Police and army bomb-disposal teams need a remote-controlled robot with an arm, a gripping claw and a raised camera, so that nobody has to walk up to a suspect package. Two people lift it out of a van. It drives along train aisles and up public stairs, looks the package over, then moves it or sets a charge beside it and fires that charge by one of two firing lines. Control goes by radio, or by fibre where radio is jammed. One push on the machine must stop everything, and the battery must change without tools.

It carries the teams' own instruments:
- a vapour detector of 0.83 kg, with two M5 threads 78 mm apart
- a gas monitor and an agent detector of about 0.8 kg each, with two M5 threads 40 mm apart
- a survey meter of 0.31 kg, with two M5 threads 44 mm apart

It also takes their 305 m fibre cartridge, 136 mm across, and runs on 24 V like the chargers in their vans.

The maker is a small sheet-metal and machining firm that will build 60 a year. It can pay for only a couple of production moulds, and two fitters assemble the whole series.

| Need | Target or limit |
|---|---|
| Payload | 8 kg with the arm at full stretch |
| Reach | 1.1 m ahead of the machine, 1.6 m above the floor |
| Claw opening | at least 200 mm |
| Width, arm stowed | at most 500 mm |
| Mass with instruments | at most 75 kg |
| Speed on the level | at least 6 km/h |
| Stairs | 35° |
| Running time | 2 h on a charge |
| Weather | rain and splashing |
| Build cost | at most €45,000 |

**Design reasoning**

**Stairs, aisles and the running gear**

The stairs come first. At 35° with 170 mm risers, the nosings lie about 296 mm apart. Bare wheels would need a radius above the riser, so more than 340 mm across, and the deck would then stand too high for a steady arm. Tracks win. I set three 200 mm wheels a side at 290 mm pitch. That gives a flat run of 580 mm, almost two nosing pitches, so two nosings carry the machine nearly all the time. Acetal skids between the wheels back the belt up where a nosing presses.

At 67.5 kg with instruments, the slope pulls 67.5 × 9.81 × sin 35° = 380 N, or 190 N a track. At 0.104 m radius that is 20 N m a side. A 24 V, 450 W planetary gearmotor gives 25 N m, which leaves a quarter over for chain and track losses. It turns at 205 rpm when lightly loaded, which is 8 km/h. Two such motors, each 150 mm long, can't lie end to end in a hull 252 mm wide inside. So the left one drives the rear axle and the right one the front.

Chains inside the hull link each side's three axles. A motor for every wheel would triple the drives. On a 15-tooth 06B sprocket of 22.9 mm radius, 25 N m pulls 1.1 kN and the 48 N m peak 2.1 kN, against a breaking load of 8.9 kN. The centres are fixed, so floating tensioners take up the slack.

The belt could have drive teeth and toothed wheels, but it would then need a tensioner of its own. Instead, bought pneumatic tyres drive a rubber belt by friction. Blown up to 1.5 bar they tension it to an estimated 350 N; let down, they release it. An aramid carcass keeps it from stretching, and folded steel guides hold it on the tyres. I spend the two moulds here, on the belt (120 a year) and on the glass-filled nylon rims (360 a year).

**A hull without castings**

A cast hull would need tooling that the firm can't fund. I weld it from laser-cut 5052 sheet, 4 mm thick, 732 by 260 mm, with an 8 mm frame tapped for two 6 mm decks. With 80 mm tracks the machine is 440 mm wide, which leaves 30 mm a side to steer in a 500 mm aisle. The axles are stainless steel, each in two 6004 bearings behind a lip seal.

**What 8 kg at full stretch asks of the arm**

The links are 522 and 594 mm. With the claw in line, the fingertips reach 1,482 mm from the shoulder. The load sits 1,446 mm out and makes 8 × 9.81 × 1.446 = 113 N m. The arm and its instruments bring the shoulder to about 212 N m.

A linear ram on a 50 mm lever would need 4.2 kN, and it can't swing the shoulder through 180°. I choose a hollow coaxial actuator inside a 74 mm drum, the same one for turret, shoulder, elbow and wrist. One design made 240 times a year serves the cost limit better than four designs made 60 times. A 0.25 N m frameless motor through 1,387 to 1 at an assumed 70 percent gives 240 N m. Against that:

- The shoulder needs about 212 N m, the elbow about 125 and the wrist about 35.
- The turret needs 212 × sin 15° = 55 N m on a 15° cross slope. I rate it at 60 N m and cap its current, since more would slew the hull. The 9 percent left must be proved on a slope. On stairs the arm stays fore and aft.

The reducer is made to order. Its last stage has eight planets, so 212 N m on a 27.2 mm ring radius puts 970 N on each.

The turret's reducer shouldn't carry the arm's overturning moment as well. Two 50 mm bearings 32 mm apart take it. With the 212 N m rounded up to 215, that is 215 / 0.032 = 6.7 kN each against a static rating of about 11.7 kN.

The arm tubes are 6061, 42.4 by 3.2 mm, bored to 37 mm at the ends. There the section modulus is 3,140 mm³, so 212 N m gives 67 MPa, some 200 at the lock pin's hole, against a yield of 276. Keys carry torque into the tubes and split collars clamp them. The joint housings are machined from 6061: at this volume, machine time costs less than dies.

**A claw meant to hold without power**

Parallel links keep the fingertips square to the package. One worm between two toothed sectors drives both fingers. Its lead angle of 3.6° lies below the 5.7° friction angle of greased steel at 0.1, so the grip should stay when the current goes. Shaking can walk a worm back, so that needs a trial on stairs, and a motor brake if it slips. A 3 N m gearmotor gives 3 × 44 × 0.35 / 2 = 23 N m a finger, rated at 22, which is 220 N on 100 mm links. Holding 8 kg at a friction of 0.4 needs 98 N. The sectors push the worm with 1.6 kN, so needle thrust bearings take that off the motor. The roll drive's 14 N m holds 8 kg up to 178 mm off its axis.

**Eyes, instruments and fibre**

A camera on the arm alone can't watch the arm, so a 391 mm mast carries a zoom camera. Its two hinges are hand-set and hold by friction: about 2 kg at 0.37 m makes 7 N m, against an estimated 25 N m at the foot. Pan and tilt servos give 1.5 N m; the 1 kg camera, 0.09 m off axis, needs 0.9.

The vapour detector rides beside the wrist, the gas monitor and agent detector on the forearm, the survey meter on the deck. The fibre cartridge turns on a 0.25 N m hub motor, which keeps about 4 N on the line.

**Power and wires**

A lithium pack of this size would hold two to three times the energy, but it needs protection electronics, another charger and transport approval. The cost limit decides for two 12 V, 8 Ah lead-acid blocks. They sit in a printed PA12 cartridge sunk through the rear deck, behind the hull's middle to balance the arm. It plugs itself in, and two thumb screws hold it.

Six wires run from joint to joint through the hollow shafts: two for power, a bus pair and a video pair. The stop button drops the track contactor, the arm, mast, reel and firing supplies, and sets the brakes. At safe, the arming switch lays each armed post on its return.

**Building and servicing**

The hull is welded and coated, then takes motors, axles, chains and wheels. The belts go over flat tyres. Electronics follow, then the decks, the front one with turret and shoulder already wired on the bench. The arm is stacked joint by joint, each lead threaded before its cap goes on. Mast and camera follow, then the joints' caps, and the battery comes last. Some 220 working days give the two fitters 3.7 days a robot; the first build must be timed. Wheels come off from outside. The fibre cartridge sits behind one cover, which is in reach once the battery is out.

**Check against the brief**

- **Payload: missed at full stretch.** The drives hold 8 kg there, but with the instruments on I estimate that the robot tips at a shoulder moment of 174 N m ahead and 160 N m sideways. The controller stops the arm at 160 and 140 N m, which is 8 kg at about 1.1 m ahead and 0.95 m sideways of the shoulder, and sooner on a slope. Those stops leave only 9 and 14 percent, so tipping tests with a swinging load must reset them. Full stretch ahead needs driven front flippers, with brakes that hold them when the current goes, to carry the tipping edge forward. Their length is to be worked out within the spare mass, and they must fit between the tracks, as the aisle needs the spare width; may the payload stay limited sideways?
- **Reach: met.** 1.29 m ahead of the front rail and 1.82 m up, with the claw in line.
- **Claw opening: met,** 250 mm.
- **Width: met,** 440 mm over the track guides.
- **Mass: met without the flippers,** 64 kg bare and an estimated 67.5 kg with instruments. That leaves the flippers 7.5 kg. Two lifters take 34 kg each, above the usual 25 kg guide: may a ramp or hoist help them?
- **Speed: met.** Even at 25 N m, 450 W gives 18 rad/s, or 6.7 km/h.
- **Stairs:** if the flippers bring the machine to 75 kg, each side needs 22 of its motor's 25 N m before losses. So torque, grip, balance, and the belt's friction on wet tyres, are to be tested. The first 170 mm riser tops the belt's 119 mm front radius, so only friction would lift the nose; the flippers must do it.
- **Running time: missed when driving.** 192 Wh over 2 h allows 96 W at best. Standing isn't shown either: radios, fibre link, cameras, lamps, speaker and instruments take about 52 W, and boards, coils and the blocks' two-hour capacity are still to be reckoned. Steady driving lasts about half an hour by estimate. Two hours' driving takes up to four times the energy, more than lithium would hold in this cartridge. It needs a larger lithium pack, sized on a measured run and no lighter than the blocks, which balance the arm: will the buyer bear its price, charger and approval?
- **Weather:** to be tested. Gaskets, O-rings and lip seals shut the hull and joints; the reel case only drains, so its motor, slip ring and plug must be sealed.
- **Cost:** not costed; quotes must settle it before release, the reducer's first. The shared actuator, the lead-acid pack and the sheet hull serve it.
- **Stop: met without the flippers.** One push stops tracks, arm, mast and firing. It also cuts the fibre reel, whose 0.25 N m motor would otherwise go on pulling; that drops the fibre link until the button is released. The button must cut the flippers' drive too.
- **Tool-free battery, 24 V, instruments and cartridge:** all provided for.
- **Control and firing:** radio, fibre and two firing lines are drawn. Radio range, firing pulse and the detonators' safety near the aerials are to be worked out and tested.

Three more trade-offs are mine. The reducer has no catalogue substitute, so a sample must prove the 61 percent efficiency that 212 N m needs. And the screw heads in the joint housings leave only 0.7 mm of wall to the motor's seat, the price of a 74 mm drum. Near 90° of upward tilt, the screws under the mast camera would touch the post below it at some pan angles, and from about 55° its cradle would come down on the mast's upper hinge at others. So the tilt servo's range ends at 50° whatever the pan angle, which gives up the view straight overhead.

**Tipping and the first riser**

The model below still lacks the flippers, the new arm stops, the reel's seals and the lithium pack. The first three hold up its release; the pack waits for the buyer.

design.py (build123d, millimetres) builds the pieces and their assembly, and ends with product, the parts list, where each made piece names the folder of its shop programs. Its other words: bodies: what moves as one, the first standing still; joins: how the copies of a body hold; joints: a tree, each at 0 in the pose drawn; stops: copies that meet at the end of a range; loops: pins that close a linkage; couples: gears, screws, belts and cables; cables: drawn only; order: each copy with the way it comes from, and how far; show: about six seconds of the product at work; carries: the load of its use; yearly: how many are made in a year; spec: the ratings, loads, sizes and flows of such a product; drives: what moves each axis; tools: tool points with their payload; harnesses: wires and cables with their ends, holds and runs, cut to length. Part 1 of 5:

FILE: design.py
"""Tracked bomb-disposal robot: six chain-driven wheels in two rubber tracks, a five-axis turret arm with a parallel claw, and a folding camera mast."""

import math
from collections import defaultdict
from contextlib import contextmanager
from functools import cache

from build123d import *


# The robot faces -x. Its left side is -y.
X, Y, Z = Vector(1, 0, 0), Vector(0, 1, 0), Vector(0, 0, 1)
COARSE = {2.5: 0.45, 3: 0.5, 4: 0.7, 5: 0.8, 6: 1.0, 8: 1.25, 10: 1.5}  # ISO 261 pitches
CLEAR = {2.5: 2.9, 3: 3.4, 4: 4.5, 5: 5.5, 6: 6.6}  # ISO 273 clearance holes
FITTING = 16  # every sealed panel fitting has an M16 x 1 barrel
N7 = 0.012  # ISO 286: a bearing's seat lies so much under its ring


def circle_of(d, count, start=0):
    return [(d / 2 * math.cos(a), d / 2 * math.sin(a)) for a in (math.radians(start + 360 * k / count) for k in range(count))]


def on_circle(d, *angles):
    """Places at these angles on both sides of +x."""
    return [circle_of(d, 1, s * angle)[0] for angle in angles for s in (-1, 1)]


def corners(u, v, about=(0, 0)):
    return [(about[0] + i * u / 2, about[1] + j * v / 2) for i in (-1, 1) for j in (-1, 1)]


TURRET_ANGLE, SHOULDER_ANGLE, ELBOW_ANGLE, WRIST_ANGLE = 12, 10, -29.5, 16
FINGER_ANGLE = -2
MAST_ANGLE, PAN_ANGLE, TILT_ANGLE = -28.5, 66, 5

# Hull
HULL_L, HULL_W, HULL_T = 732, 260, 4
BELLY_Z, HULL_TOP, HULL_SLOPE = 76, 201, 43
FRAME_T, DECK_T = 8, 6
GASKET_FREE, GASKET_T = 1.2, 1  # as cut and as squeezed
DECK_UNDER = HULL_TOP + FRAME_T + GASKET_T
DECK_Z = DECK_UNDER + DECK_T
DECK_SPLIT = -25
SIDE_IN = HULL_W / 2 - HULL_T
FLOOR_Z = BELLY_Z + HULL_T
BELLY_FOLD = [(s * x, z) for s in (-1, 1) for x, z in [(HULL_L / 2 - 2, HULL_TOP), (HULL_L / 2 - 2, BELLY_Z + HULL_SLOPE + 1), (HULL_L / 2 - HULL_SLOPE - 1, BELLY_Z + 2)][::-s]]
BEND_R = {2: 2, 3: 4, 4: 5}  # inside radius by sheet thickness
FRAME_OPENINGS = [(-314, -49, 108), (-1, 334, 108), (300, 357, 80)]  # x from, x to, half width
FRONT_DECK_SCREWS = [(x, y) for x in (-352, -290, -205, -120, -37) for y in (-118, 118)] + [(-34, 0)]
REAR_DECK_SCREWS = [(x, y) for x in (-13, 90, 190, 305) for y in (-121.5, 121.5)] + [(-13, 0)]
PANEL_Z = 176
NOSE_FITTINGS = {"Drive camera": 0, "Speaker": -60, "Microphone": 60}  # y of each
TAIL_FITTINGS = {"Lamp": -92, "Charge socket": -50, "Drive camera": 0, "Tether socket": 45, "Main switch": 92}

# Battery pack: a closed cartridge that is sunk through the rear deck and plugs itself in; two thumb screws free it
BLOCK, BLOCK_POLES = (151, 65, 95), {"-": (-61, -20), "+": (-61, 20)}  # 12 V lead-acid block with M5 terminals
PACK_AT, PACK_SIZE, PACK_Z, PACK_H, PACK_WALL = (140.5, 74.5), (311, 72), 160, 123, 2.5
POD_XS, POD_Y, POD_Z = (0, 78), 11, 175  # the plug's pod on the pack's inner side
PACK_FLANGE, PACK_LID_T, PAD_T = 5, 3, 6
PACK_SCREWS, PACK_LUG, PACK_FOOT = [(140, 24), (140, 122)], 54, 12
HATCH_FREE, HATCH_T = 3, 2  # the foam under the flange, as cut and as squeezed when the lugs' feet stand on the deck
PACK_LID_SCREWS = [(-18.5, 90), (-3.5, 17), (81.5, 17), (195, 35), (299.5, 85), (220, 114), (60, 114)]
PACK_PROPS, PACK_VENT = [(45, 96), (225, 74.5)], (39, 26)
PLUG_AT, PLUG_SIZE, PLUG_FEET, SOCKET_LIFT = (39, 27), (40, 12), [(-29, 0), (29, 0)], 75

# Electronics trays
TRAY_X, TRAY_H, POWER_TRAY_H, TRAY_T = 243, 20, 14, 3  # the middle sprockets pass over the power tray
TRAY_FOLD, POWER_TRAY_FOLD = ([(-y, 0), (-y, h - TRAY_T / 2), (y, h - TRAY_T / 2), (y, 0)] for y, h in ((54.5, TRAY_H), (73.5, POWER_TRAY_H)))
BOARD_SIZE, BOARD_T, BOARD_LIFT = (136, 100), 1.6, 8
BOARD_SCREWS = corners(124, 84)
AMPLIFIER_AT, AMPLIFIER_FEET = (-33, -26), corners(82, 62)
SWITCHGEAR, SWITCHGEAR_FEET = {"Contactor": (41, -36, 90), "Fuse holder": (41, 54, 0)}, [(-26, 0), (26, 0)]  # place and turn

# Running gear
AXLE_PITCH, TRACK_Y = 290, 180
TYRE_D, TYRE_W = 200, 75
# The tyres are the tensioner: let down, they take the belt and its guides on or off; at 1.5 bar they draw it to about 350 N, and more air takes up wear
TYRE_SQUEEZE, TYRE_LUGS = 1, 14
BELT_T, BELT_W = 7, 75
CARCASS_T, CARCASS_W = 1.2, 73  # it stands on one edge in the mould; the stairs' 280 N stretch it by 0.1 percent
CLEATS, CLEAT_H, CLEAT_W, CLEAT_START = 32, 12, 30, 18
AXLE_Z = CLEAT_H + BELT_T + TYRE_D / 2
GUIDE_W, GUIDE_T, GUIDE_LEG = 22, 2, 54
GUIDE_PLAY = 0.4  # beside each flank of a tyre
GUIDE_FOLD = [(s * ((TYRE_W + GUIDE_T) / 2 + GUIDE_PLAY), z) for s in (-1, 1) for z in (-GUIDE_LEG, GUIDE_T / 2)[::-s]]
GUIDE_RIVETS = [(0, -29.5), (0, 29.5)]
RIM_D, RIM_W, RIM_WEB = 132, 48, 4
BEAD_D, RIM_FLANGE, VALVE_D, VALVE_AT = 127, 3, 8, -7.5  # a 5 inch bead seat, with the valve between the beads
VALVE_R, VALVE_LEG, VALVE_NOTCH = BEAD_D / 2 - 11, 18, 12  # the valve's leg runs through a notch in the hub's disc
WHEEL_BOLTS = circle_of(104, 5, 180)
WHEEL_AT = TRACK_Y - HULL_W / 2  # along the axle, from the hull's side
HUB_D, HUB_L, HUB_NOSE = 118, 40, 38
AXLE_D, AXLE_IN, SEAL_D = 20, -48, 25
AXLE_SHORT = 0.3  # an axle ends short of its hub and sprockets, so that the end screws clamp them
KEY_W, KEY_L, KEY_FLOOR, KEY_TOP = 6, 28, 6.5, 12.8  # DIN 6885 A
KEYS_AT, SPACER_SLOT = (-30, WHEEL_AT), 8
LINCH_AT, LINCH_D, LINCH_RING_AT, LINCH_RING_R = 74.5, 4.5, (5.7, 0, 3.1), 16.5  # DIN 11023
AXLE_BEARING = (20, 42, 12)  # 6004
AXLE_BEARINGS_AT, SPACER_L = (-12, 9), 9
HOUSING_PILOT, HOUSING_BOLTS = 48, circle_of(63, 4, 45)
CHAIN_PITCH, ROLLER_D, TEETH, SPROCKET_L, TEETH_AT = 9.525, 6.35, 15, 18, 11  # ISO 606 06B-1
SPROCKET_R = CHAIN_PITCH / 2 / math.sin(math.pi / TEETH)
AXLE_LINKS, MOTOR_LINKS, CHAIN_H = 76, 50, 8.2
CHAIN_SLACK, TENSIONER_L = 0.5, 40  # the centres are fixed and so much short; a floating tensioner draws the two runs together, and is closed up as they wear
MOTOR_SPAN = (MOTOR_LINKS - TEETH) / 2 * CHAIN_PITCH - CHAIN_SLACK
MOTOR_D, MOTOR_L, MOTOR_PILOT, MOTOR_FACE, MOTOR_PLATE_T = 76, 150, 40, -60, 6
MOTOR_BOLTS = circle_of(62, 4, 45)
DRIVER_HOLES = [(MOTOR_SPAN - AXLE_PITCH + u, AXLE_Z + v) for u, v in MOTOR_BOLTS]  # in the hull's side, before the motor's screws
POST_W, POST_H, POST_OUT = 56, 60, 46
POST_BOLTS = corners(42, 31, (0, 32))
SHOE_H, SHOE_W, SHOE_FROM = 54, 40, 16
SHOE_SCREWS, SHOE_SEAT = [(-12, 34), (12, 34)], 27

# Rails
RAIL_D, RAIL_WALL, RAIL_BEND = 20, 2, 30
RAIL_BLOCK, RAIL_BOLT_PITCH = (26, 40, 26), 20
RAILS = {"Front rail": dict(x=-325, y=66, toe=90, tilt=12), "Rear rail": dict(x=332, y=117, toe=0, tilt=0)}  # the blocks' place, how far the ends turn in, and the lean
FRONT_RAIL_W, FRONT_RAIL_L = 248, 92
REAR_RAIL_RUN, REAR_RAIL_RISE, REAR_RAIL_KICK = 80, 110, 35

# Deck fittings
TURRET_X = -247
TURRET_BOX, TURRET_BOX_X, TURRET_LID_T = (270, 136, 58), -176, 3
TURRET_BOX_SCREWS = [(x, y) for x in (-123, 0, 123) for y in (-57, 57)]
TURRET_LAMPS = [(-30, 42), (30, 42)]  # y, height
BOX_FRONT, BOX_BACK, BOX_H, BOX_NEAR, BOX_W, BOX_T = 212, 351, 117, -57, 85, 3
BOX_Y = BOX_NEAR + BOX_W / 2
BOX_FOLD = [(BOX_FRONT + 1.5, 0), (BOX_FRONT + 1.5, BOX_H - 1.5), (BOX_BACK - 1.5, BOX_H - 1.5), (BOX_BACK - 1.5, 0)]
BOX_BAR = 12
BOX_BARS = [(BOX_FRONT + BOX_T + BOX_BAR / 2, BOX_BAR / 2), (BOX_BACK - BOX_T - BOX_BAR / 2, BOX_BAR / 2)]
BOX_RODS = [(258, BOX_H - 10), (BOX_BACK - 10, BOX_H - 10), (BOX_BACK - 10, 66)]
BAND_H, BAND_T, BAND_SCREWS, BOX_EARTH = 27, 2, [(328, 7), (328, 20)], (0, 95)
BAND_FOLD = [(291, BOX_NEAR - BOX_T - BAND_T / 2), (BOX_BACK + 3, BOX_NEAR - BOX_T - BAND_T / 2), (BOX_BACK + 3, -25)]
BOX_BAR_SCREWS = (-22, 22)
BOX_WIRE_HOLE = (318, BOX_Y)
RADIO, RADIO_X, RADIO_YS, RADIO_FEET = (56, 24, 60), 260, (-36, 6), (-20, 20)
REEL_X, REEL_UP, REEL_R, REEL_W, REEL_WALL = 116, 64, 94, 53, 3
REEL_SCREWS = [(REEL_X + 86 * math.cos(math.radians(a)), REEL_UP + 86 * math.sin(math.radians(a))) for a in (48, 95, 143, 180)]
REEL_COVER_SCREWS = [(57, 72), (92, 110), (140, 108), (194, 104), (92, 34), (140, 34)]
REEL_FEET = [(REEL_X + x, BOX_NEAR + BOX_T + REEL_W / 2) for x in (-80, 80)]
REEL_DRAIN_W, REEL_DRAIN_H = 10, 4  # a notch at the foot of each end wall, on the far side, lets out the rain that falls in where the fibre leaves
SPOOL_D, SPOOL_UP, SPOOL_CORE, SPOOL_FROM = 136, 76, 62, 9
REEL_MOTOR_D, REEL_STATOR_L, REEL_MOTOR_L, REEL_BOLTS = 50, 22, 30, circle_of(30, 3, 60)
FIRING_BOX, FIRING_AT, VISOR_OUT = (128, 66, 43), (279, -12), 35
FIRING_LID_SCREWS = corners(116, 54)
FIRING_FEET = [(-40, 8), (40, 8)]
FIRING_POSTS, FIRING_SWITCH = [(x, z) for x in (-42, 46) for z in (12, 26)], (2, 21)
FIRING_PANEL_SCREWS = corners(44, 24, (3, 22))
POST_BUSH_D, POST_BUSH_T = 10, 1.5
DECK_PLUGS = [(12, -92), (60, -92)]
AERIALS = {"Data aerial": dict(at=(323, 92), length=226, lean=0), "Video aerial": dict(at=(346, 69), length=248, lean=7)}
STOP_AT = (318, 58)
SURVEY_AT, SURVEY_FEET = (-250, -90), (-22, 22)

# Arm
SHOULDER_Z, UPPER_ARM, FOREARM, ROLL_UP = 335, 522, 594, 108
DRUM_D, DRUM_BORE, DRUM_FROM, DRUM_TO = 74, 67, 0.5, 46.5
NECK_AT, NECK_OFFSET, NECK_REACH, NECK_BORE, BLEND_R = 24, 12, 46, 25, 4
TUBE_D, TUBE_WALL = 42.4, 3.2
SOCKET_D = 37  # the tubes' ends are bored to it
SPIGOT_D, SPIGOT_L, SPIGOT_LEAD = SOCKET_D - 0.05, 32, 1
SPIGOT_KEY_FLOOR, SOCKET_KEY_TOP, SLIT_L = 14.5, 20.7, 35  # two keys stand in a tube's slits or a socket's keyways: 50 MPa at 80 N m
LOCK_D, LOCK_AT, LOCK_DEPTH = 5, 8, 3.5  # the set screw that keeps a spigot in its socket
LOCK_PIN_L = 6  # in an arm tube a pin stands in the same hole, shut in by the collar
COLLAR_D, COLLAR_L, COLLAR_GAP, COLLAR_SCREW, COLLAR_SEAT = 52, 36, 1, 25, 6
CAP_T, CAP_SPIGOT, CAP_SCREW = 3.5, 7.6, 2.7
CAP_PAD_W, CAP_PAD_T = 36, 3
CAP_GROOVE = (-6.8, -5.3)  # the O-ring lies inboard of the set screws
MOUTH_RELIEF, MOUTH_L, MOUTH_CONE = 0.8, 4.3, 0.7  # a bore is wider where the O-ring passes the screw holes, and a 30 degree cone leads it in
SEAL_LEAD_L, SEAL_LEAD_ANGLE = 3, 15  # ISO 3601-2: the cone that leads the joint's O-ring into an output housing opens wider than the ring
SEAL_MOUTH_D = DRUM_BORE + 2 * SEAL_LEAD_L * math.tan(math.radians(SEAL_LEAD_ANGLE))

# Joint actuator, along its axis from the running gap; the motor is on the + side
REDUCER_D, REDUCER_PILOT, REDUCER_L = 66, 47.6, 33
GEAR_MODULE, GEAR_FACE, SUN_TEETH, PLANET_TEETH, PLANETS = 0.8, 8.4, 35, (17, 16), 8  # the last stage: stepped planets between a fixed and an output ring
PLANET_CIRCLE, RING_TEETH = GEAR_MODULE * (SUN_TEETH + PLANET_TEETH[0]), [SUN_TEETH + PLANET_TEETH[0] + teeth for teeth in PLANET_TEETH]
RATIO = round(4.2 * 5 * (1 + RING_TEETH[0] / SUN_TEETH) / (1 - RING_TEETH[0] * PLANET_TEETH[1] / (RING_TEETH[1] * PLANET_TEETH[0])))  # 1387, with the two planetary stages ahead of it
GEARS_AT, OUTPUT_INSIDE, JOINT_SEAL_AT = -17.7, -26.5, -7.2
OUTPUT_D, OUTPUT_AT, OUTPUT_PILOT, WEB_T = 47, 33.5, 18, 5
CASE_BOLTS, CASE_DOWELS, CASE_SEAT = on_circle(59, 20, 40, 60, 100, 120, 160), on_circle(59, 140), 7.5  # twelve M4 at 6 kN hold 320 N m by friction
CASE_HEAD = 7.6  # the heads have more play than the shanks; the 8 of DIN 974 has no room between the stator's seat and the drum's bore
OUTPUT_BOLTS, OUTPUT_DOWELS = circle_of(36, 9, 20), on_circle(41, 80)  # eight M6 at 13 kN hold 280 N m by friction, and the wires take the ninth place
SPINDLE_BOLTS, WIRE_SLOT = circle_of(26, 9), (29, 20, 9)  # the slot's radius, angle and width
STATOR_D, STATOR_AT, STACK, ROTOR_BORE = 50, 7.5, 8, 26
CARRIER_AT = STATOR_AT + STACK
ROTOR_BEARING, ROTOR_BEARINGS_AT = (12, 21, 5), (-2.5, 19)  # 6801
ROTOR_SEAT = ROTOR_BEARING[1] - N7
BRAKE_AT, BRAKE_L, BRAKE_SCREWS = 24, 8.5, circle_of(39, 2, 115)
JOINT_BOARD_AT, JOINT_BOARD_D, JOINT_BOARD_FLAT = 36.5, 65, 13
CARRIER_SCREWS = [(5, 28), (-28.5, 0), (5, -28)]
JOINT_PORTS = {"J1": (-0.5, -8.5, 0, 6), "J2": (-26, -10.7, 45, 6), "J3": (2.5, 18.2, 0, 5)}  # Nano-Fit headers: pin 1, angle, pins
SHAFT_FLAT, SHAFT_END, WIRE_TUBE_D, WIRE_TUBE_L, WIRE_TUBE_AT = 5.5, -5.5, 8, 69.5, -31.5
CODE_DISC_D, CODE_TRACK_R, MAGNET_D = 26, 11, 15  # the rotor is read by light, so that the output's magnet is alone under its sensor
TURRET_FLANGE, TURRET_FLANGE_T, TURRET_BOLTS = 114, 10, circle_of(100, 8, 22.5)
TURRET_BEARING, TURRET_BEARINGS_AT, TOWER_D, TOWER_FOOT = (50, 72, 12), (8, 40), 80, 6  # two 6910 above the deck: 6.7 kN each at 215 N m
SPINDLE_AT = 4.5  # the turret reducer's output face, above the deck
TURRET_FLANGE_AT = SPINDLE_AT + DECK_T - OUTPUT_AT
SPINDLE_L = SHOULDER_Z - NECK_REACH - DECK_Z - SPINDLE_AT

# Roll drive and claw, along the roll axis from the wrist's neck
ROLL_D, ROLL_BORE, ROLL_FROM, ROLL_TO, ROLL_NECK, ROLL_BLEND = 62, 54, -26, 50, 46, 6
ROLL_DRIVE_AT, ROLL_OUTPUT_AT = 2, 56
ROLL_SCREWS_AT, ROLL_BOLTS = (28, 42), circle_of(30, 4)
CLAW_W, CLAW_WALL, CLAW_FROM, CLAW_TO, CLAW_PLUG = 50, 3, 59, 146, 10
CLAW_SCREWS = [(x, z) for x in (-15, 15) for z in (CLAW_FROM + 5, CLAW_TO - 5)]
GRIP_MOTOR_AT, GRIP_MOTOR_L, GRIP_PILOT_L, GRIP_BOLTS = CLAW_TO + 3, 66.5, 2.5, circle_of(28, 2)
PALM_AT, PALM_END, PALM_GAP, PALM_W = 155, 211, 24.4, 35
WORM_MODULE, WORM_D, SECTOR_TEETH, SECTOR_W = 1.25, 20, 44, 14
SECTOR_BACKLASH = 0.25
WORM_LEAD = math.pi * WORM_MODULE
LEAD_ANGLE = math.degrees(math.atan(WORM_MODULE / WORM_D))
DRIVE_PIVOT = ((WORM_D + SECTOR_TEETH * WORM_MODULE) / 2, 182)
GUIDE_STEP = (22, -8)  # from a drive link's pin to the guide link's
LINK_L, LINK_T, LINK_EYE, DOG_AT = 100, 5, 12, 16
NOSE_AT, NOSE_SCREWS = 200, [(-10, 206), (10, 206)]
NOSE_W = PALM_GAP - 0.2  # it slides in between the palm's cheeks, which its screws then draw onto it
WORM_BEARING, WORM_BEARING_AT = (8, 16, 5), NOSE_AT + 0.5  # 688
THRUST_D, THRUST_T = 21, 4  # AXK 0821 between two AS washers: it takes the grip's 1.6 to 2.3 kN
REAR_THRUST_AT = GRIP_MOTOR_AT + GRIP_PILOT_L  # a second one lies on the gearmotor's case, and keeps the thrust of opening off its shaft
WORM_SCREWS = (-22, -16)
PIN_D, PIN_SEAT = 5, 4.97  # reamed: the 5 m6 pins are pressed in
TIP_L, TIP_W, TIP_FACE, GRIP_PAD = 72, 24, -5, (3, 22, 17)
GRIP_PADS_AT = (12, 51)  # a pipe lies between the two pads' edges as in a vee
TIP_BACK, PROBE_SCREW = 17, 50
FINGER_SHUT = math.degrees(math.asin((GRIP_PAD[0] - TIP_FACE - DRIVE_PIVOT[0]) / LINK_L))
FINGER_OPEN = math.degrees(math.asin((125 + GRIP_PAD[0] - TIP_FACE - DRIVE_PIVOT[0]) / LINK_L))

# Instruments on the wrist, from the wrist's centre
DETECTOR, DETECTOR_AT = (130, 66, 100), (-101, -88, 26)
DETECTOR_FEET = [(-140, -70), (-62, -70)]
SHELF_T, SHELF_IN, SHELF_OUT = 3, -47, -124
SHELF_FOLD = [(SHELF_IN - 1.5, 122), (SHELF_IN - 1.5, DETECTOR_AT[2] - 1.5), (SHELF_OUT + 1.5, DETECTOR_AT[2] - 1.5), (SHELF_OUT + 1.5, -26)]
SHELF_SCREWS = [(-132, 6), (-46, 6)]
CLAW_LAMP_AT, AIMING_H = (-146, -103, -13), 19

# Instruments on the forearm, from the tube's axis
MOUNTS_AT = (128, 279, 456)
MOUNT_L, MOUNT_W, MOUNT_TOP, MOUNT_SCREWS = 90, 24, 40, (-34, 34)
CRADLE_W, CRADLE_FROM, CRADLE_TOP, CRADLE_SCREWS = 40, 31, 60, (-20, 20)
CRADLE_PIN_X = 35.5

# Mast and camera head
MAST_FOOT, MAST_L = (250, -90, 274), 391
MAST_BLOCK = (80, 29, 91)
MAST_BLOCK_FEET = (-28, 28)
MAST_BLOCK_SCREWS = corners(54, 48)
MAST_D, MAST_WALL = 35, 2.5
KNUCKLE_D, KNUCKLE_BORE, KNUCKLE_L, KNUCKLE_NECK, KNUCKLE_REACH, KNUCKLE_SPIGOT, KNUCKLE_WEB = 50, 43, 42, 37, 46, 25, 5
PIVOT_D, FRICTION_T, STOP_SEAT = 16, 1, 3.97
DISC_SPRINGS = {"Foot spring": (1.75, 1.93), "Knuckle spring": (1.25, 1.8)}  # thickness and fitted height; 2.45 and 2.15 free, they press with 3.9 and 1.1 kN and hold 25 and 7 N m
MAST_RANGE, MAST_STOP_R = (-72, 10), 20.5  # a pin in an arc slot ends the swing
PAN_POST_W, PAN_POST_DOWN, PAN_POST_UP = 34, 18, 60
SERVO_D, SERVO_L, SERVO_OUT, SERVO_BOLTS = 28, 26, 3, circle_of(16, 2)
TILT_UP, TILT_W, TILT_FROM, TILT_TO = 20, 34, -34, 13
CAMERA, CAMERA_FRONT, CAMERA_UP, CAMERA_WALL = (132, 72, 74), -2, 24, 4
CRADLE_FOLD = [(TILT_FROM - SERVO_OUT - 1.5, -14), (TILT_FROM - SERVO_OUT - 1.5, CAMERA_UP - 1.5), (30, CAMERA_UP - 1.5)]
LENS_AT, LENS_D, CAMERA_LAMPS = (10, 37), 42, [(-22, 20), (-22, 54)]
CAMERA_FEET, CAMERA_WIRE_HOLE = [(32, 10), (76, 10)], (45, -22)
CAMERA_LID_SCREWS = [(CAMERA_FRONT + 20, 68.5), (CAMERA_FRONT + 124, 66), (CAMERA_FRONT + 124, 8), (CAMERA_FRONT + 3.8, 3.8)]
CAMERA_GASKET = 1.5  # the foam under the lid, as cut

# Nets, pin by pin
ARM_BUS, AUX_BUS, MAST_BUS, REEL_BUS = ([rail, "GND", "CANH", "CANL"] for rail in ("+24V_ARM", "+24V_AUX", "+24V_MAST", "+24V_REEL"))
CAMERAS, SCREENS = ("FRONT", "REAR", "ARM", "MAST"), ("RADIO", "TETHER", "FIBRE")
VIDEO = {name: [f"{name}_VP", f"{name}_VN"] for name in CAMERAS + SCREENS}
ARM_TRUNK, MAST_TRUNK = ARM_BUS + VIDEO["ARM"], MAST_BUS + VIDEO["MAST"]
MOTOR_NETS, LAMP_NETS = ["U", "V", "W", "+24V_ARM", "BRAKE"], ["+24V_AUX", "LAMPS"]
MAIN_PORTS = {
    "J1": {"supply": ["GND", "+BAT"]},
    "J2": {"Main switch": ["+BAT", "+24V"], "Charge socket": ["CHARGE", "GND"]},
    "J3": {"Drive camera": AUX_BUS + VIDEO["REAR"], "Tether socket": AUX_BUS + VIDEO["TETHER"], "Lamp": LAMP_NETS},
    "J4": {"Drive camera": AUX_BUS + VIDEO["FRONT"], "Speaker": AUX_BUS, "Microphone": AUX_BUS, "spare": [None]},
    "J5": {"meter": AUX_BUS, "left lamp": LAMP_NETS, "right lamp": LAMP_NETS},
    "J6": {"turret": ARM_TRUNK},
    "J7": {"reel": REEL_BUS + VIDEO["FIBRE"], "mast": MAST_TRUNK, "spare": [None]},
    "J8": {"data": AUX_BUS, "video": AUX_BUS + VIDEO["RADIO"], "stop": ["+24V_AUX", "RUN"]},
    "J9": {"amplifier": AUX_BUS, "contactor": ["RUN", "CONTACTOR"]},
    "J10": {"left brake": ["RUN", "BRAKES"]},
    "J11": {"right brake": ["RUN", "BRAKES"], "spare": [None]},
    "J12": {"switch": ["+FIRE1", "RETURN1", "+FIRE2", "RETURN2"]},
}

# Where wires meet the bought units, in each unit's coordinates: kind, mouth, way out, way along the pins
PLUGS = {"JST PH 2": (5.8, 4.5, 4.5), "JST PH 4": (9.8, 4.5, 4.5), "JST PH 5": (11.8, 4.5, 4.5), "JST PH 6": (13.8, 4.5, 4.5), "JST GH 6": (8.8, 4.2, 3), "JST VH 2": (7.9, 8.5, 7),
         "Nano-Fit 2x3": (8.5, 6.5, 6), "Nano-Fit 2x4": (11, 6.5, 6)}
PORTS = {
    **{unit: {"in": (plug, (0, 0, -barrel), -Z, X)} for unit, plug, barrel in (
        ("Lamp", "JST PH 2", 14), ("Drive camera", "JST GH 6", 18), ("Speaker", "JST PH 4", 18), ("Microphone", "JST PH 4", 18), ("Tether socket", "JST GH 6", 18), ("Charge socket", "JST VH 2", 18),
        ("Main switch", "JST VH 2", 18), ("Stop button", "JST PH 2", 18), ("Arming switch", "solder", 14), ("Binding post M6x10", "solder", 10), ("Data aerial", "SMA", 12), ("Video aerial", "SMA", 12))},
    "Deck plug": {"in": ("JST GH 6", (0, 0, -12), -Z, X), "out": ("lead", (22, 0, 56), X, Y)},
    "Battery": {pole: ("ring M5", (*BLOCK_POLES[pole], BLOCK[2] + 4), out, Z) for pole, out in (("-", X), ("+", Vector(-1, -1).normalized()))},
    "Battery plug": {pole: ("lead", (x, 0, 14), Z, X) for pole, x in (("-", -12), ("+", 12))},
    "Battery socket": {"-": ("lead", (-12, -9, -14), -Y, X), "+": ("lead", (12, -9, -14), -Y, X), "board +": ("lead", (-8, 9, -16), Y, X), "board -": ("lead", (23, 6, -16), X, Y)},
    "Track amplifier": {**{name: ("ferrule", (x, y, 24), Z, Y) for name, x, y in (("+", 24, -14), ("-", 24, 8), ("left", 24, 28), ("right", -24, 28))}, "bus": ("JST PH 4", (-26, -24, 24), Z, Y)},
    "Contactor": {"in": ("ring M5", (-8, -10, 52), X, Z), "out": ("ring M5", (-4, 10, 52), Y, Z), "coil": ("JST PH 2", (0, -19, 34), -Y, X)},
    "Fuse holder": {"in": ("spade 6.3", (-10, 0, 14), Z, Y), "out": ("spade 6.3", (10, 0, 14), Z, Y)},
    "Track gearmotor": {"motor": ("lead", (*circle_of(MOTOR_D - 2, 1, 45)[0], -66), Vector(1, 1).normalized(), Z), "brake": ("lead", (0, 6 - MOTOR_D / 2, -140), -Y, Z)},
    **{radio: {"bus": (plug, (RADIO[0] / 2, 0, 16), X, Y), "aerial": ("SMA", (RADIO[0] / 2, 0, 42), X, Y)} for radio, plug in (("Data radio", "JST PH 4"), ("Video radio", "JST PH 6"))},
    "Reel motor": {"in": ("lead", (REEL_MOTOR_D / 2, 0, SPOOL_FROM / 2), X, Y)},
    "Reel rotor": {"out": ("lead", (0, 0, REEL_MOTOR_L), Z, Y)},
    "Fibre spool": {"in": ("JST GH 6", (SPOOL_CORE / 2 - 0.5, 0, 43), -X, Y)},
    "Survey meter": {"in": ("M8 4", (-10, -8, 84), -Y, Z)},
    "Motor stator": {"phases": ("lead", (21, 0, STACK + 4), Z, Y)},
    "Brake body": {"coil": ("lead", (13.1, 9.2, 3), Vector(13.1, 9.2).normalized(), Z)},
    "Roll actuator": {"in": ("Nano-Fit 2x3", (8, -15, ROLL_DRIVE_AT), -Z, X), "claw": ("JST PH 4", (0, 18, ROLL_DRIVE_AT), -Z, X), "camera": ("JST PH 6", (-15, 0, ROLL_DRIVE_AT), -Z, Y)},
    "Roll slip ring": {"in": ("lead", (0, 0, 0), -Z, X)},
    "Roll slip ring rotor": {"out": ("lead", (0, 0, 54), Z, X)},
    "Grip motor": {"in": ("JST PH 4", (8, 0, -GRIP_MOTOR_L), -Z, Y), "probe": ("JST PH 2", (-8, 0, -GRIP_MOTOR_L), -Z, Y)},
    "Finger probe": {"in": ("lead", (TIP_BACK + 5.5, 0, 24), -Z, Y)},
    "Aiming camera": {"in": ("lead", (-ROLL_D / 2, 0, -10), X, Y), "claw camera": ("lead", (-42, -8, -18), -Z, Y), "detector": ("lead", (-42, 18, -8), Y, Z)},
    "Claw camera": {"in": ("lead", (-34, -100, 4), X, Y)},
    "Vapour detector": {"in": ("lead", (DETECTOR[0] / 2 + 3, 8, 84), X, Y)},
    "Instrument hub": {"bus": ("Nano-Fit 2x4", (0, 0, 0), -X, Z), "gas": ("lead", (8, -27, -28), -Y, Z), "agent": ("lead", (8, -27, 0), -Y, Z), "data": ("lead", (8, -9, 42), Z, Y)},
    "Gas monitor": {"in": ("lead", (10, -30, 68), Z, Y)},
    "Agent detector": {"in": ("lead", (24, -26, -76), -Z, Y), "data": ("lead", (66, -26, -76), -Z, Y)},
    "Servo case": {"in": ("solder", (7.5, 0, -SERVO_L), -Z, Y)},
    "Pan slip ring": {"in": ("solder", (0, 0, 0), -Z, Y)},
    "Pan slip ring rotor": {"out": ("solder", (0, 0, 36), Z, X)},
    "Zoom module": {"in": ("JST PH 6", (89, 12, 24), X, Y), "lamps": ("JST PH 5", (89, 12, 46), X, Y)},
}
TIE_MOUNT_H, TRUNK_Z, TRUNK_XS = 4.6, 182, (-190, -60, 50, 160)
WIRE_BUSH = 10
METER_WIRE_AT, LAMP_WIRE_AT, PROBE_WIRE_AT, MAST_WIRE_AT, KNUCKLE_WAY = (-190, -96), (TURRET_BOX_X + 30, 0), 74, (18.5, -36), 18


# ---------------------------------------------------------------- features

UP_FROM = (Align.CENTER, Align.CENTER, Align.MIN)


def at_x(spots, x):
    return [(x, y, z) for y, z in spots]


def at_y(spots, y):
    return [(x, y, z) for x, z in spots]


def at_z(spots, z):
    return [(x, y, z) for x, y in spots]


def side_plane(y):
    """Sketch plane with x to the right and z up; it extrudes toward -y."""
    return Plane.XZ.offset(-y)


def spin(*section, mode=Mode.ADD):
    """Revolves a half section of (radius, z) corners about z."""
    revolve(Face(Wire.make_polygon([(r, 0, z) for r, z in section])), Axis.Z, mode=mode)


def rods(points, way, d, length, mode=Mode.ADD):
    with Locations(*[Plane(p, z_dir=way).location for p in points]):
        Cylinder(d / 2, length, align=UP_FROM, mode=mode)


def holes(points, way, d, depth):
    rods(points, way, d, depth, Mode.SUBTRACT)


def disc(d, z0, z1, mode=Mode.ADD):
    rods([(0, 0, z0)], Z, d, z1 - z0, mode)


def bore(d, z0, z1):
    disc(d, z0, z1, Mode.SUBTRACT)


def blind_taps(points, way, d, depth):
    """Threads of that depth, with the core drilled three pitches further."""
    holes(points, way, d, depth)
    holes(points, way, round(d - COARSE[d], 2), depth + 3 * COARSE[d])


def countersinks(points, way, d, depth):
    """Clearance holes with seats for ISO 10642 heads."""
    holes(points, way, CLEAR[d], depth)
    with Locations(*[Plane(p, z_dir=way).location for p in points]):
        Cone(1.12 * d, d / 2, 0.62 * d, align=UP_FROM, mode=Mode.SUBTRACT)


def block(xs, ys, zs, r=0, along=Axis.Z, mode=Mode.ADD):
    """A box between limits, its edges along one axis rounded; all edges if along is None."""
    box = Solid.make_box(xs[1] - xs[0], ys[1] - ys[0], zs[1] - zs[0], Plane((xs[0], ys[0], zs[0])))
    add(box.fillet(r, box.edges().filter_by(along) if along else box.edges()) if r else box, mode=mode)


def pocket(xs, ys, zs, r=0, along=Axis.Z):
    block(xs, ys, zs, r, along, Mode.SUBTRACT)


def sockets(unit):
    """The pockets that a bought unit's plugs go into."""
    for kind, mouth, out, row in PORTS[unit].values():
        if kind in PLUGS:
            width, height, depth = PLUGS[kind]
            with Locations(Plane(mouth, x_dir=row, z_dir=-out).location):
                Box(width + 0.3, height + 0.3, depth + 0.1, align=UP_FROM, mode=Mode.SUBTRACT)


def span(size, middle=0):
    return middle - size / 2, middle + size / 2


def outline(points, r=0):
    face = Face(Wire.make_polygon([(u, v, 0) for u, v in points]))
    face = face if face.normal_at().Z > 0 else Face(Wire.make_polygon([(u, v, 0) for u, v in points[::-1]]))
    return face.fillet_2d(r, face.vertices()) if r else face


def slab(points, ys, r=0, mode=Mode.ADD):
    """A side view of (x, z) corners, extruded between two y."""
    extrude(side_plane(ys[0]) * outline(points, r), ys[1] - ys[0], dir=Y, mode=mode)


def hexagon(flats, z0, z1, mode=Mode.ADD):
    extrude(Plane.XY.offset(z0) * outline(circle_of(flats / math.cos(math.pi / 6), 6)), z1 - z0, dir=Z, mode=mode)


def fold(line, t, limits, plane):
    """Sheet of thickness t, bent along a middle line in the plane, between limits along the plane's normal."""
    points = [Vector(u, v) for u, v in line]
    normals = [Z.cross(b - a).normalized() for a, b in zip(points, points[1:])]
    mitres = [(a + b) / (1 + a.dot(b)) for a, b in zip(normals[:1] + normals, normals + normals[-1:])]
    left, right = ([p + m * s * t / 2 for p, m in zip(points, mitres)] for s in (1, -1))
    face = outline([(p.X, p.Y) for p in left + right[::-1]])
    for k in range(1, len(points) - 1):
        inner, outer = (left[k], right[k]) if normals[k - 1].cross(normals[k]).Z > 0 else (right[k], left[k])
        for corner, r in ((inner, BEND_R[t]), (outer, BEND_R[t] + t)):
            face = face.fillet_2d(r, [face.vertices().sort_by_distance(corner)[0]])
    extrude(plane.offset(limits[0]) * face, limits[1] - limits[0], dir=plane.z_dir)


@cache
def drum_with_neck(d, z0, z1, neck_d, neck_y, neck_z, reach, blend=BLEND_R):
    """A joint's outer body: a drum about z, blended into a neck along +x."""
    with BuildPart() as body:
        with Locations((0, 0, z0 - 10)):
            Cylinder(d / 2, z1 - z0 + 20, align=UP_FROM, rotation=(0, 0, 180))
        rods([(0, neck_y, neck_z)], X, neck_d, reach)
        fillet([e for e in body.edges() if e.geom_type not in (GeomType.LINE, GeomType.CIRCLE)], blend)
        block(span(4 * d), span(4 * d), (z0, z1), mode=Mode.INTERSECT)
    return body.part


# ---------------------------------------------------------------- standard parts


@cache
def make_ring(bore_d, d, length):
    with BuildPart() as ring:
        disc(d, 0, length)
        bore(bore_d, 0, length)
    return ring.part


def make_bush(bore_d, hole_d, length):
    """Rubber, and larger than the hole that it is pressed into."""
    return make_ring(bore_d, hole_d + 0.4, length)


@cache
def make_cap_screw(d, length):
    head, key = {2.5: (4.5, 2), 3: (5.5, 2.5), 4: (7, 3), 5: (8.5, 4), 6: (10, 5)}[d]
    with BuildPart() as screw:
        disc(d, -length, 0)
        disc(head, 0, d)
        hexagon(key, 0.45 * d, d, Mode.SUBTRACT)
    return screw.part


@cache
def make_button_screw(d, length):
    head, key = {3: (5.7, 2), 4: (7.6, 2.5), 5: (9.5, 3), 6: (10.5, 4)}[d]
    with BuildPart() as screw:
        spin((0, -length), (d / 2, -length), (d / 2, 0), (head / 2, 0), (0.46 * head, 0.22 * d), (0.27 * head, 0.55 * d), (0, 0.55 * d))
        hexagon(key, 0.2 * d, d, Mode.SUBTRACT)
    return screw.part


@cache
def make_flat_screw(d, length):
    with BuildPart() as screw:
        spin((0, -length), (d / 2, -length), (d / 2, -0.62 * d), (1.12 * d, 0), (0, 0))
        hexagon({3: 2, 4: 2.5, 5: 3}[d], -0.44 * d, 0, Mode.SUBTRACT)
    return screw.part


@cache
def make_set_screw(d, length):
    with BuildPart() as screw:
        spin((0, -length), (0.38 * d, -length), (d / 2, 0.12 * d - length), (d / 2, 0), (0, 0))
        hexagon(d / 2, -0.45 * d, 0, Mode.SUBTRACT)
    return screw.part


@cache
def make_tapping_screw(d, length):
    with BuildPart() as screw:
        spin((0, -length), (0.1 * d, -length), (d / 2, 0.8 * d - length), (d / 2, 0), (0.95 * d, 0), (0.95 * d, 0.45 * d), (0.6 * d, 0.75 * d), (0, 0.75 * d))
        pocket(span(d), span(0.8), (0.35 * d, d))
        pocket(span(0.8), span(d), (0.35 * d, d))
    return screw.part


@cache
def make_dowel(d, length):
    with BuildPart() as dowel:
        disc(d, 0, length)
    return dowel.part


@cache
def make_rivet():
    grip = BELT_T + GUIDE_T
    with BuildPart() as rivet:
        spin((0, 2.4), (2.2, 1.7), (3.5, 0), (2, 0), (2, -grip), (3.5, -grip), (2.2, -grip - 1.7), (0, -grip - 2.4))
    return rivet.part


@cache
def make_key():
    with BuildPart() as key:
        with BuildSketch(Plane.YZ.offset(KEY_FLOOR)):
            SlotOverall(KEY_L, KEY_W, rotation=90)
        extrude(amount=KEY_W)
    return key.part


def make_inner_ring(bore_d, d, width):
    return make_ring(bore_d, bore_d + 0.32 * (d - bore_d), width)


@cache
def make_outer_ring(bore_d, d, width):
    shield, ring = (bore_d + 0.34 * (d - bore_d)) / 2, (d - 0.28 * (d - bore_d)) / 2
    with BuildPart() as outer:
        spin((shield, 0.3), (ring, 0.3), (ring, 0), (d / 2, 0), (d / 2, width), (ring, width), (ring, width - 0.3), (shield, width - 0.3))
    return outer.part


@cache
def make_o_ring(bore_d, cord):
    with BuildPart() as ring:
        Torus((bore_d + cord) / 2, cord / 2)
    return ring.part


@cache
def make_lip_seal(shaft_d, d, width):
    with BuildPart() as seal:
        spin((shaft_d / 2, 1), (shaft_d / 2 + 1.5, 1), (shaft_d / 2 + 2, width - 1.5), (d / 2 - 1.5, width - 1.5), (d / 2 - 1.5, 0), (d / 2, 0), (d / 2, width), (shaft_d / 2, width))
    return seal.part


@cache
def make_standoff(d, flats, length):
    with BuildPart() as standoff:
        hexagon(flats, 0, length)
        disc(d, -6, 0)
        bore(d, length - 2 * d, length)
    return standoff.part


@cache
def make_thumb_screw():
    with BuildPart() as screw:
        spin((0, -60), (3, -60), (3, 0), (6, 0), (6, 14), (10, 14), (10, 22), (9, 23), (0, 23))
        holes(at_z(circle_of(21, 12), 14), Z, 3, 9)
    return screw.part


@cache
def make_tie_mount():
    """The bundle lies along x on its bridge."""
    with BuildPart() as mount:
        block(span(19), span(19), (0, 1.5), 2)
        block(span(9), span(5), (0, TIE_MOUNT_H))
        pocket(span(5), span(5), (1.5, 3.3))
    return mount.part


@cache
def make_tie_rod():
    with BuildPart() as rod:
        hexagon(7, 0, BOX_W)
        bore(4, 0, 10)
        bore(4, BOX_W - 10, BOX_W)
    return rod.part


# ---------------------------------------------------------------- hull


@cache
def make_hull_belly():
    with BuildPart() as belly:
        fold(BELLY_FOLD, HULL_T, span(2 * SIDE_IN), Plane.XZ)
        for end, fittings in ((-1, NOSE_FITTINGS), (1, TAIL_FITTINGS)):
            holes([(end * HULL_L / 2, y, PANEL_Z) for y in fittings.values()], X * -end, FITTING, HULL_T)
    return belly.part


@cache
def make_hull_side():
    half = [(HULL_L / 2 - HULL_SLOPE, BELLY_Z), (HULL_L / 2, BELLY_Z + HULL_SLOPE), (HULL_L / 2, HULL_TOP)]
    with BuildPart() as side:
        slab(half + [(-x, z) for x, z in half[::-1]], (0, HULL_T))
        for x in (-AXLE_PITCH, 0, AXLE_PITCH):
            holes([(x, 0, AXLE_Z)], Y, HOUSING_PILOT + 0.3, HULL_T)
            holes([(x + u, 0, AXLE_Z + v) for u, v in HOUSING_BOLTS], Y, CLEAR[5], HULL_T)
        holes([(x + u, 0, BELLY_Z + v) for x in span(AXLE_PITCH) for u, v in POST_BOLTS], Y, CLEAR[5], HULL_T)
        holes(at_y(DRIVER_HOLES, 0), Y, 8, HULL_T)
    return side.part


def rail_blocks(name):
    rail = RAILS[name]
    return [Pos(rail["x"], s * rail["y"]) * Rot(0, 0, 90 + s * rail["toe"]) for s in (-1, 1)]


def rail_bolts(name):
    return [tuple((at * Pos(0, y)).position)[:2] for at in rail_blocks(name) for y in span(RAIL_BOLT_PITCH)]


def pack_outline(grow, z0, z1, mode=Mode.ADD):
    """The battery pack's plan with its pod, grown by so much."""
    (x0, x1), (y0, y1) = (span(size + 2 * grow, middle) for size, middle in zip(PACK_SIZE, PACK_AT))
    left, right, near = POD_XS[0] - grow, POD_XS[1] + grow, POD_Y - grow
    extrude(Plane.XY.offset(z0) * outline([(x0, y0), (left, y0), (left, near), (right, near), (right, y0), (x1, y0), (x1, y1), (x0, y1)], 2), z1 - z0, dir=Z, mode=mode)


def deck_rim(t, hole_d):
    block(span(HULL_L), span(HULL_W), (0, t), 2)
    for x0, x1, half in FRAME_OPENINGS:
        pocket((x0, x1), (-half, half), (0, t), 8)
    pack_outline(1, 0, t, Mode.SUBTRACT)
    holes(at_z(FRONT_DECK_SCREWS + REAR_DECK_SCREWS + rail_bolts("Front rail") + rail_bolts("Rear rail"), 0), Z, hole_d, t)


@cache
def make_deck_frame():
    with BuildPart() as frame:
        deck_rim(FRAME_T, 5)
    return frame.part


@cache
def make_deck_gasket():
    with BuildPart() as gasket:
        deck_rim(GASKET_FREE, 6)
    return gasket.part


def turret_box_feet():
    return [(TURRET_BOX_X + x, y) for x, y in TURRET_BOX_SCREWS if x <= 0]


@cache
def make_front_deck():
    with BuildPart() as deck:
        block((-HULL_L / 2, DECK_SPLIT - 0.25), span(HULL_W), (0, DECK_T), 2)
        holes([(TURRET_X, 0, 0)], Z, REDUCER_D + 0.3, DECK_T)
        holes([(TURRET_X + x, y, 0) for x, y in TURRET_BOLTS], Z, CLEAR[6], DECK_T)
        holes(at_z(FRONT_DECK_SCREWS + rail_bolts("Front rail") + turret_box_feet(), 0), Z, CLEAR[5], DECK_T)
        holes([(SURVEY_AT[0] + x, SURVEY_AT[1], 0) for x in SURVEY_FEET], Z, CLEAR[5], DECK_T)
        holes(at_z([LAMP_WIRE_AT], 0), Z, 24, DECK_T)
        holes(at_z([METER_WIRE_AT], 0), Z, 8, DECK_T)
    return deck.part


def mast_block_feet():
    return [(MAST_FOOT[0] + x, MAST_FOOT[1] + FRICTION_T + MAST_BLOCK[1] / 2) for x in MAST_BLOCK_FEET]


def box_feet():
    return [(x, BOX_Y + y) for x, _ in BOX_BARS for y in BOX_BAR_SCREWS]


def radio_feet():
    return [(RADIO_X + x, y) for y in RADIO_YS for x in RADIO_FEET]


@cache
def make_rear_deck():
    with BuildPart() as deck:
        block((DECK_SPLIT + 0.25, HULL_L / 2), span(HULL_W), (0, DECK_T), 2)
        holes(at_z(REAR_DECK_SCREWS + rail_bolts("Rear rail") + mast_block_feet() + box_feet() + radio_feet(), 0), Z, CLEAR[5], DECK_T)
        holes(at_z(REEL_FEET, 0), Z, 4.8, DECK_T)
        holes(at_z(DECK_PLUGS + [STOP_AT] + [a["at"] for a in AERIALS.values()], 0), Z, FITTING, DECK_T)
        pocket(span(28, BOX_WIRE_HOLE[0]), span(64, BOX_WIRE_HOLE[1]), (0, DECK_T), 8)
        pack_outline(0.5, 0, DECK_T, Mode.SUBTRACT)
        holes(at_z(PACK_SCREWS, 0), Z, 6, DECK_T)
    return deck.part


@cache
def make_motor_plate():
    """About the motor's axis, x up."""
    with BuildPart() as plate:
        block((FLOOR_Z - AXLE_Z, 36), span(80), (0, MOTOR_PLATE_T), 2)
        bore(MOTOR_PILOT + 0.2, 0, MOTOR_PLATE_T)
        holes(at_z(MOTOR_BOLTS, 0), Z, CLEAR[6], MOTOR_PLATE_T)
    return plate.part


@cache
def make_board_tray():
    with BuildPart() as tray:
        fold(TRAY_FOLD, TRAY_T, span(BOARD_SIZE[0] + 4), Plane.YZ)
        holes(at_z(BOARD_SCREWS, TRAY_H), -Z, 3, TRAY_T)
    return tray.part


def switchgear_at(name):
    x, y, turn = SWITCHGEAR[name]
    return Pos(x, y) * Rot(0, 0, turn)


@cache
def make_power_tray():
    top = Pos(0, 0, POWER_TRAY_H)
    with BuildPart() as tray:
        fold(POWER_TRAY_FOLD, TRAY_T, span(160), Plane.YZ)
        holes([(top * Pos(AMPLIFIER_AT) * Pos(foot)).position for foot in AMPLIFIER_FEET], -Z, 3, TRAY_T)
        holes([(top * switchgear_at(name) * Pos(foot)).position for name in SWITCHGEAR for foot in SWITCHGEAR_FEET], -Z, 3, TRAY_T)
        holes([(top * Pos(PLUG_AT) * Pos(foot)).position for foot in PLUG_FEET], -Z, 4, TRAY_T)
    return tray.part


def pack_ears(z0, z1):
    for x, y in PACK_LID_SCREWS:
        block(span(10, x), span(10, y), (z0, z1), 1)


def pack_flange(z, t):
    pack_outline(PACK_FLANGE, z, z + t)
    for x, y in PACK_SCREWS:
        block(span(16, x), sorted((PACK_AT[1], y + math.copysign(7, y - PACK_AT[1]))), (z, DECK_Z + PACK_LUG), 6)
    rods(at_z(PACK_SCREWS, DECK_Z), Z, PACK_FOOT, HATCH_T)


@cache
def make_battery_case():
    """It shuts the blocks off from the hull, so that their gas goes out through the lid's vent."""
    top, flange, floor = PACK_Z + PACK_H, DECK_Z + HATCH_T, POD_Z + 10
    near = PACK_AT[1] - PACK_SIZE[1] / 2
    with BuildPart() as case:
        pack_outline(0, POD_Z, top)
        block(span(PACK_SIZE[0], PACK_AT[0]), span(PACK_SIZE[1], PACK_AT[1]), (PACK_Z, POD_Z), 2)
        chamfer(case.edges().group_by(Axis.Z)[0], 1)
        pack_flange(flange, 5)
        pack_outline(-PACK_WALL, floor, top, Mode.SUBTRACT)
        pocket(span(PACK_SIZE[0] - 2 * PACK_WALL, PACK_AT[0]), span(PACK_SIZE[1] - 2 * PACK_WALL, PACK_AT[1]), (PACK_Z + 3, floor), 2)
        block(POD_XS, (near, near + PACK_WALL), (POD_Z, flange))
        pack_ears(top - 14, top)
        holes(at_z(PACK_LID_SCREWS, top), -Z, 3.3, 12)
        holes(at_z(PACK_SCREWS, DECK_Z), Z, CLEAR[6], PACK_LUG)
        pocket(span(PLUG_SIZE[0] + 0.4, PLUG_AT[0]), span(PLUG_SIZE[1] + 0.4, PLUG_AT[1]), (POD_Z, floor), 2)
        holes([(PLUG_AT[0] + x, PLUG_AT[1], floor) for x, _ in PLUG_FEET], -Z, 3.3, 8.5)
    return case.part


@cache
def make_battery_lid():
    """Its two props press the blocks down."""
    x, y = PACK_AT
    with BuildPart() as lid:
        pack_outline(0, 0, PACK_LID_T)
        pack_ears(0, PACK_LID_T)
        block(span(120, x), span(14, y), (0, 34), 6, Axis.Y)
        pocket(span(100, x), span(14, y), (PACK_LID_T, 26), 4, Axis.Y)
        for u, v in PACK_PROPS:
            block(span(40, u), span(8, v), (3 + BLOCK[2] + PAD_T - 1 - PACK_H, 0), 2)
        holes(at_z(PACK_LID_SCREWS, 0), Z, CLEAR[4], PACK_LID_T)
        holes(at_z([PACK_VENT], 0), Z, 12, PACK_LID_T)
    return lid.part


@cache
def make_hatch_gasket():
    with BuildPart() as gasket:
        pack_outline(PACK_FLANGE, 0, HATCH_FREE)
        pack_outline(0.1, 0, HATCH_FREE, Mode.SUBTRACT)
    return gasket.part

@cache
def make_battery_vent():
    with BuildPart() as vent:
        spin((3, -6), (5.5, -6), (5.8, -5), (5.8, 0), (8.5, 0), (8.5, 4), (7, 5.5), (0, 5.5), (0, 3), (3, 3))
        holes([(-9, 0, 2)], X, 1.6, 18)
    return vent.part


@cache
def make_battery_plug():
    """z = 0 is under its flange."""
    with BuildPart() as plug:
        block(span(PLUG_SIZE[0]), span(PLUG_SIZE[1]), (-25, 14), 2)
        chamfer(plug.edges().group_by(Axis.Z)[0], 1.5)
        block(span(68), span(16), (0, 5), 3)
        holes(at_z(PLUG_FEET, 0), Z, CLEAR[4], 5)
    return plug.part


@cache
def make_battery_socket():
    with BuildPart() as socket:
        block(span(PLUG_SIZE[0] + 6), span(PLUG_SIZE[1] + 6), (-20, 0), 3)
        block(span(68), span(PLUG_SIZE[1] + 6), (0, 3), 3)
        pocket(span(PLUG_SIZE[0] + 0.6), span(PLUG_SIZE[1] + 0.6), (-10, 3), 2)
        holes(at_z(PLUG_FEET, 0), Z, CLEAR[4], 3)
    return socket.part


@cache
def make_battery_fuse():
    """ISO 8820-5 SF 30: 30 mm between its holes."""
    with BuildPart() as fuse:
        block(span(41), span(12), (0, 1), 3)
        block(span(16), span(12), (-3, 5), 1)
        holes([(x, 0, 0) for x in span(30)], Z, CLEAR[5], 1)
    return fuse.part


@cache
def make_battery_pad():
    with BuildPart() as pad:
        block(span(40), span(12), (0, PAD_T), 3)  # the lid squeezes it by a sixth
    return pad.part


@cache
def make_battery():
    with BuildPart() as battery:
        block(span(BLOCK[0]), span(BLOCK[1]), (0, BLOCK[2]), 3)
        rods(at_z(BLOCK_POLES.values(), BLOCK[2]), Z, 12, 4)
        holes(at_z(BLOCK_POLES.values(), BLOCK[2] + 4), -Z, 5, 10)
    return battery.part


@cache
def make_main_board():
    with BuildPart() as board:
        block(span(BOARD_SIZE[0]), span(BOARD_SIZE[1]), (0, BOARD_T))
        holes(at_z(BOARD_SCREWS, 0), Z, 3.2, BOARD_T)
    return board.part


@cache
def make_track_amplifier():
    with BuildPart() as amplifier:
        block(span(92), span(76), (0, 3), 3)
        block(span(72), span(76), (3, 24), 3)
        for x in range(-12, 13, 6):
            block(span(2, x), span(72), (24, 40))  # cooling fins
        holes(at_z(AMPLIFIER_FEET, 0), Z, CLEAR[3], 3)
        sockets("Track amplifier")
    return amplifier.part


@cache
def make_switchgear(name, width, height):
    """Contactor or fuse holder on a two-hole foot."""
    with BuildPart() as unit:
        block(span(60), span(20), (0, 3), 4)
        block(span(40), span(width), (0, height), 3)
        holes(at_z(SWITCHGEAR_FEET, 0), Z, CLEAR[3], 3)
        sockets(name)
    return unit.part


# ---------------------------------------------------------------- running gear


@cache
def make_axle_housing():
    seat, pilot = (AXLE_BEARING[1] - N7) / 2, HOUSING_PILOT / 2
    inner, outer = AXLE_BEARINGS_AT
    with BuildPart() as housing:
        spin((seat + 0.5, inner), (pilot - 0.5, inner), (pilot, inner + 0.5), (pilot, 0), (38, 0), (38, 7), (37, 8), (26, 8), (26, 27.5), (25, 28.5),
             (seat + 0.5, 28.5), (seat, 28), (seat, outer), (18.5, outer), (18.5, 0), (seat, 0), (seat, inner + 0.5))
        holes(at_z(HOUSING_BOLTS, 0), Z, 5, 8)
    return housing.part


def axle_body(end):
    r, hub = AXLE_D / 2, WHEEL_AT - HUB_L / 2
    land = AXLE_BEARINGS_AT[1] + AXLE_BEARING[2]
    slip, start = r - 0.02, AXLE_IN + AXLE_SHORT
    spin((0, start), (r - 1, start), (r, start + 1), (r, land), (SEAL_D / 2 - 0.5, land), (SEAL_D / 2, land + 1), (SEAL_D / 2, hub), (slip, hub), (slip, end - 1), (slip - 1, end), (0, end))
    for z in KEYS_AT:
        add(Pos(0, 0, z) * make_key(), mode=Mode.SUBTRACT)
    blind_taps([(0, 0, start)], Z, 6, 13)


@cache
def make_axle():
    end = WHEEL_AT + HUB_L / 2 - AXLE_SHORT
    with BuildPart() as axle:
        axle_body(end)
        blind_taps([(0, 0, end)], -Z, 6, 13)
    return axle.part


@cache
def make_rear_axle():
    with BuildPart() as axle:
        axle_body(LINCH_AT + 8)
        holes([(AXLE_D / 2, 0, LINCH_AT)], -X, LINCH_D + 0.3, AXLE_D)
    return axle.part


def make_bearing_spacer():
    return make_ring(AXLE_D + 0.2, 26, SPACER_L)


@cache
def make_sprocket_spacer():
    with BuildPart() as spacer:
        spin((AXLE_D / 2 + 0.05, 0), (16, 0), (16, SPROCKET_L - 3), (14, SPROCKET_L - 1), (14, SPROCKET_L), (AXLE_D / 2 + 0.05, SPROCKET_L))
        pocket((0, KEY_TOP), span(SPACER_SLOT), (0, SPROCKET_L))
    return spacer.part


@cache
def make_linch_pin():
    with BuildPart() as pin:
        rods([(-17, 0, 0)], X, LINCH_D, 32)
        block((AXLE_D / 2 + 0.2, 25), span(8), (-2.48, 5.5), 0.8, Axis.X)
        with Locations(LINCH_RING_AT):
            Torus(LINCH_RING_R, 0.9, mode=Mode.SUBTRACT)
    return pin.part


@cache
def make_linch_pin_ring():
    with BuildPart() as ring:
        with Locations(LINCH_RING_AT):
            Torus(LINCH_RING_R, 0.8)
    return ring.part


@cache
def make_sprocket():
    tip, seat = 24.8, ROLLER_D / 2 + 0.08
    z0, z1 = span(5.3, TEETH_AT)
    with BuildPart() as sprocket:
        spin((AXLE_D / 2, 0), (17, 0), (17, z0), (tip, z0), (tip, z1), (13.5, z1), (13.5, SPROCKET_L), (AXLE_D / 2, SPROCKET_L))
        with BuildSketch(Plane.XY.offset(z0)):
            with PolarLocations(SPROCKET_R, TEETH):
                Circle(seat)
                Polygon((-1.2, -3), (3, -4.9), (3, 4.9), (-1.2, 3), align=None)
        extrude(amount=z1 - z0, mode=Mode.SUBTRACT)
        pocket((0, KEY_TOP), span(KEY_W), (0, SPROCKET_L))
        holes([(17, 0, 4)], -X, 5, 5)  # set screw over the key
    return sprocket.part


def round_loop(s, straight, r):
    """Where the way s leads round two wheels of radius r at x = 0 and x = straight: x, height and the angle turned."""
    half = straight + math.pi * r
    lap, s = divmod(s % (2 * half), half)
    turn = max(s - straight, 0) / r
    x, h = min(s, straight) + r * math.sin(turn), r * math.cos(turn)
    return (straight - x, -h, 180 + math.degrees(turn)) if lap else (x, h, math.degrees(turn))


def chain_dip(links, straight):
    """How far the tensioner draws each run in."""
    slope = (straight - TENSIONER_L) / 2
    return math.sqrt((slope + ((links - TEETH) / 2 * CHAIN_PITCH - straight) / 2) ** 2 - slope ** 2)
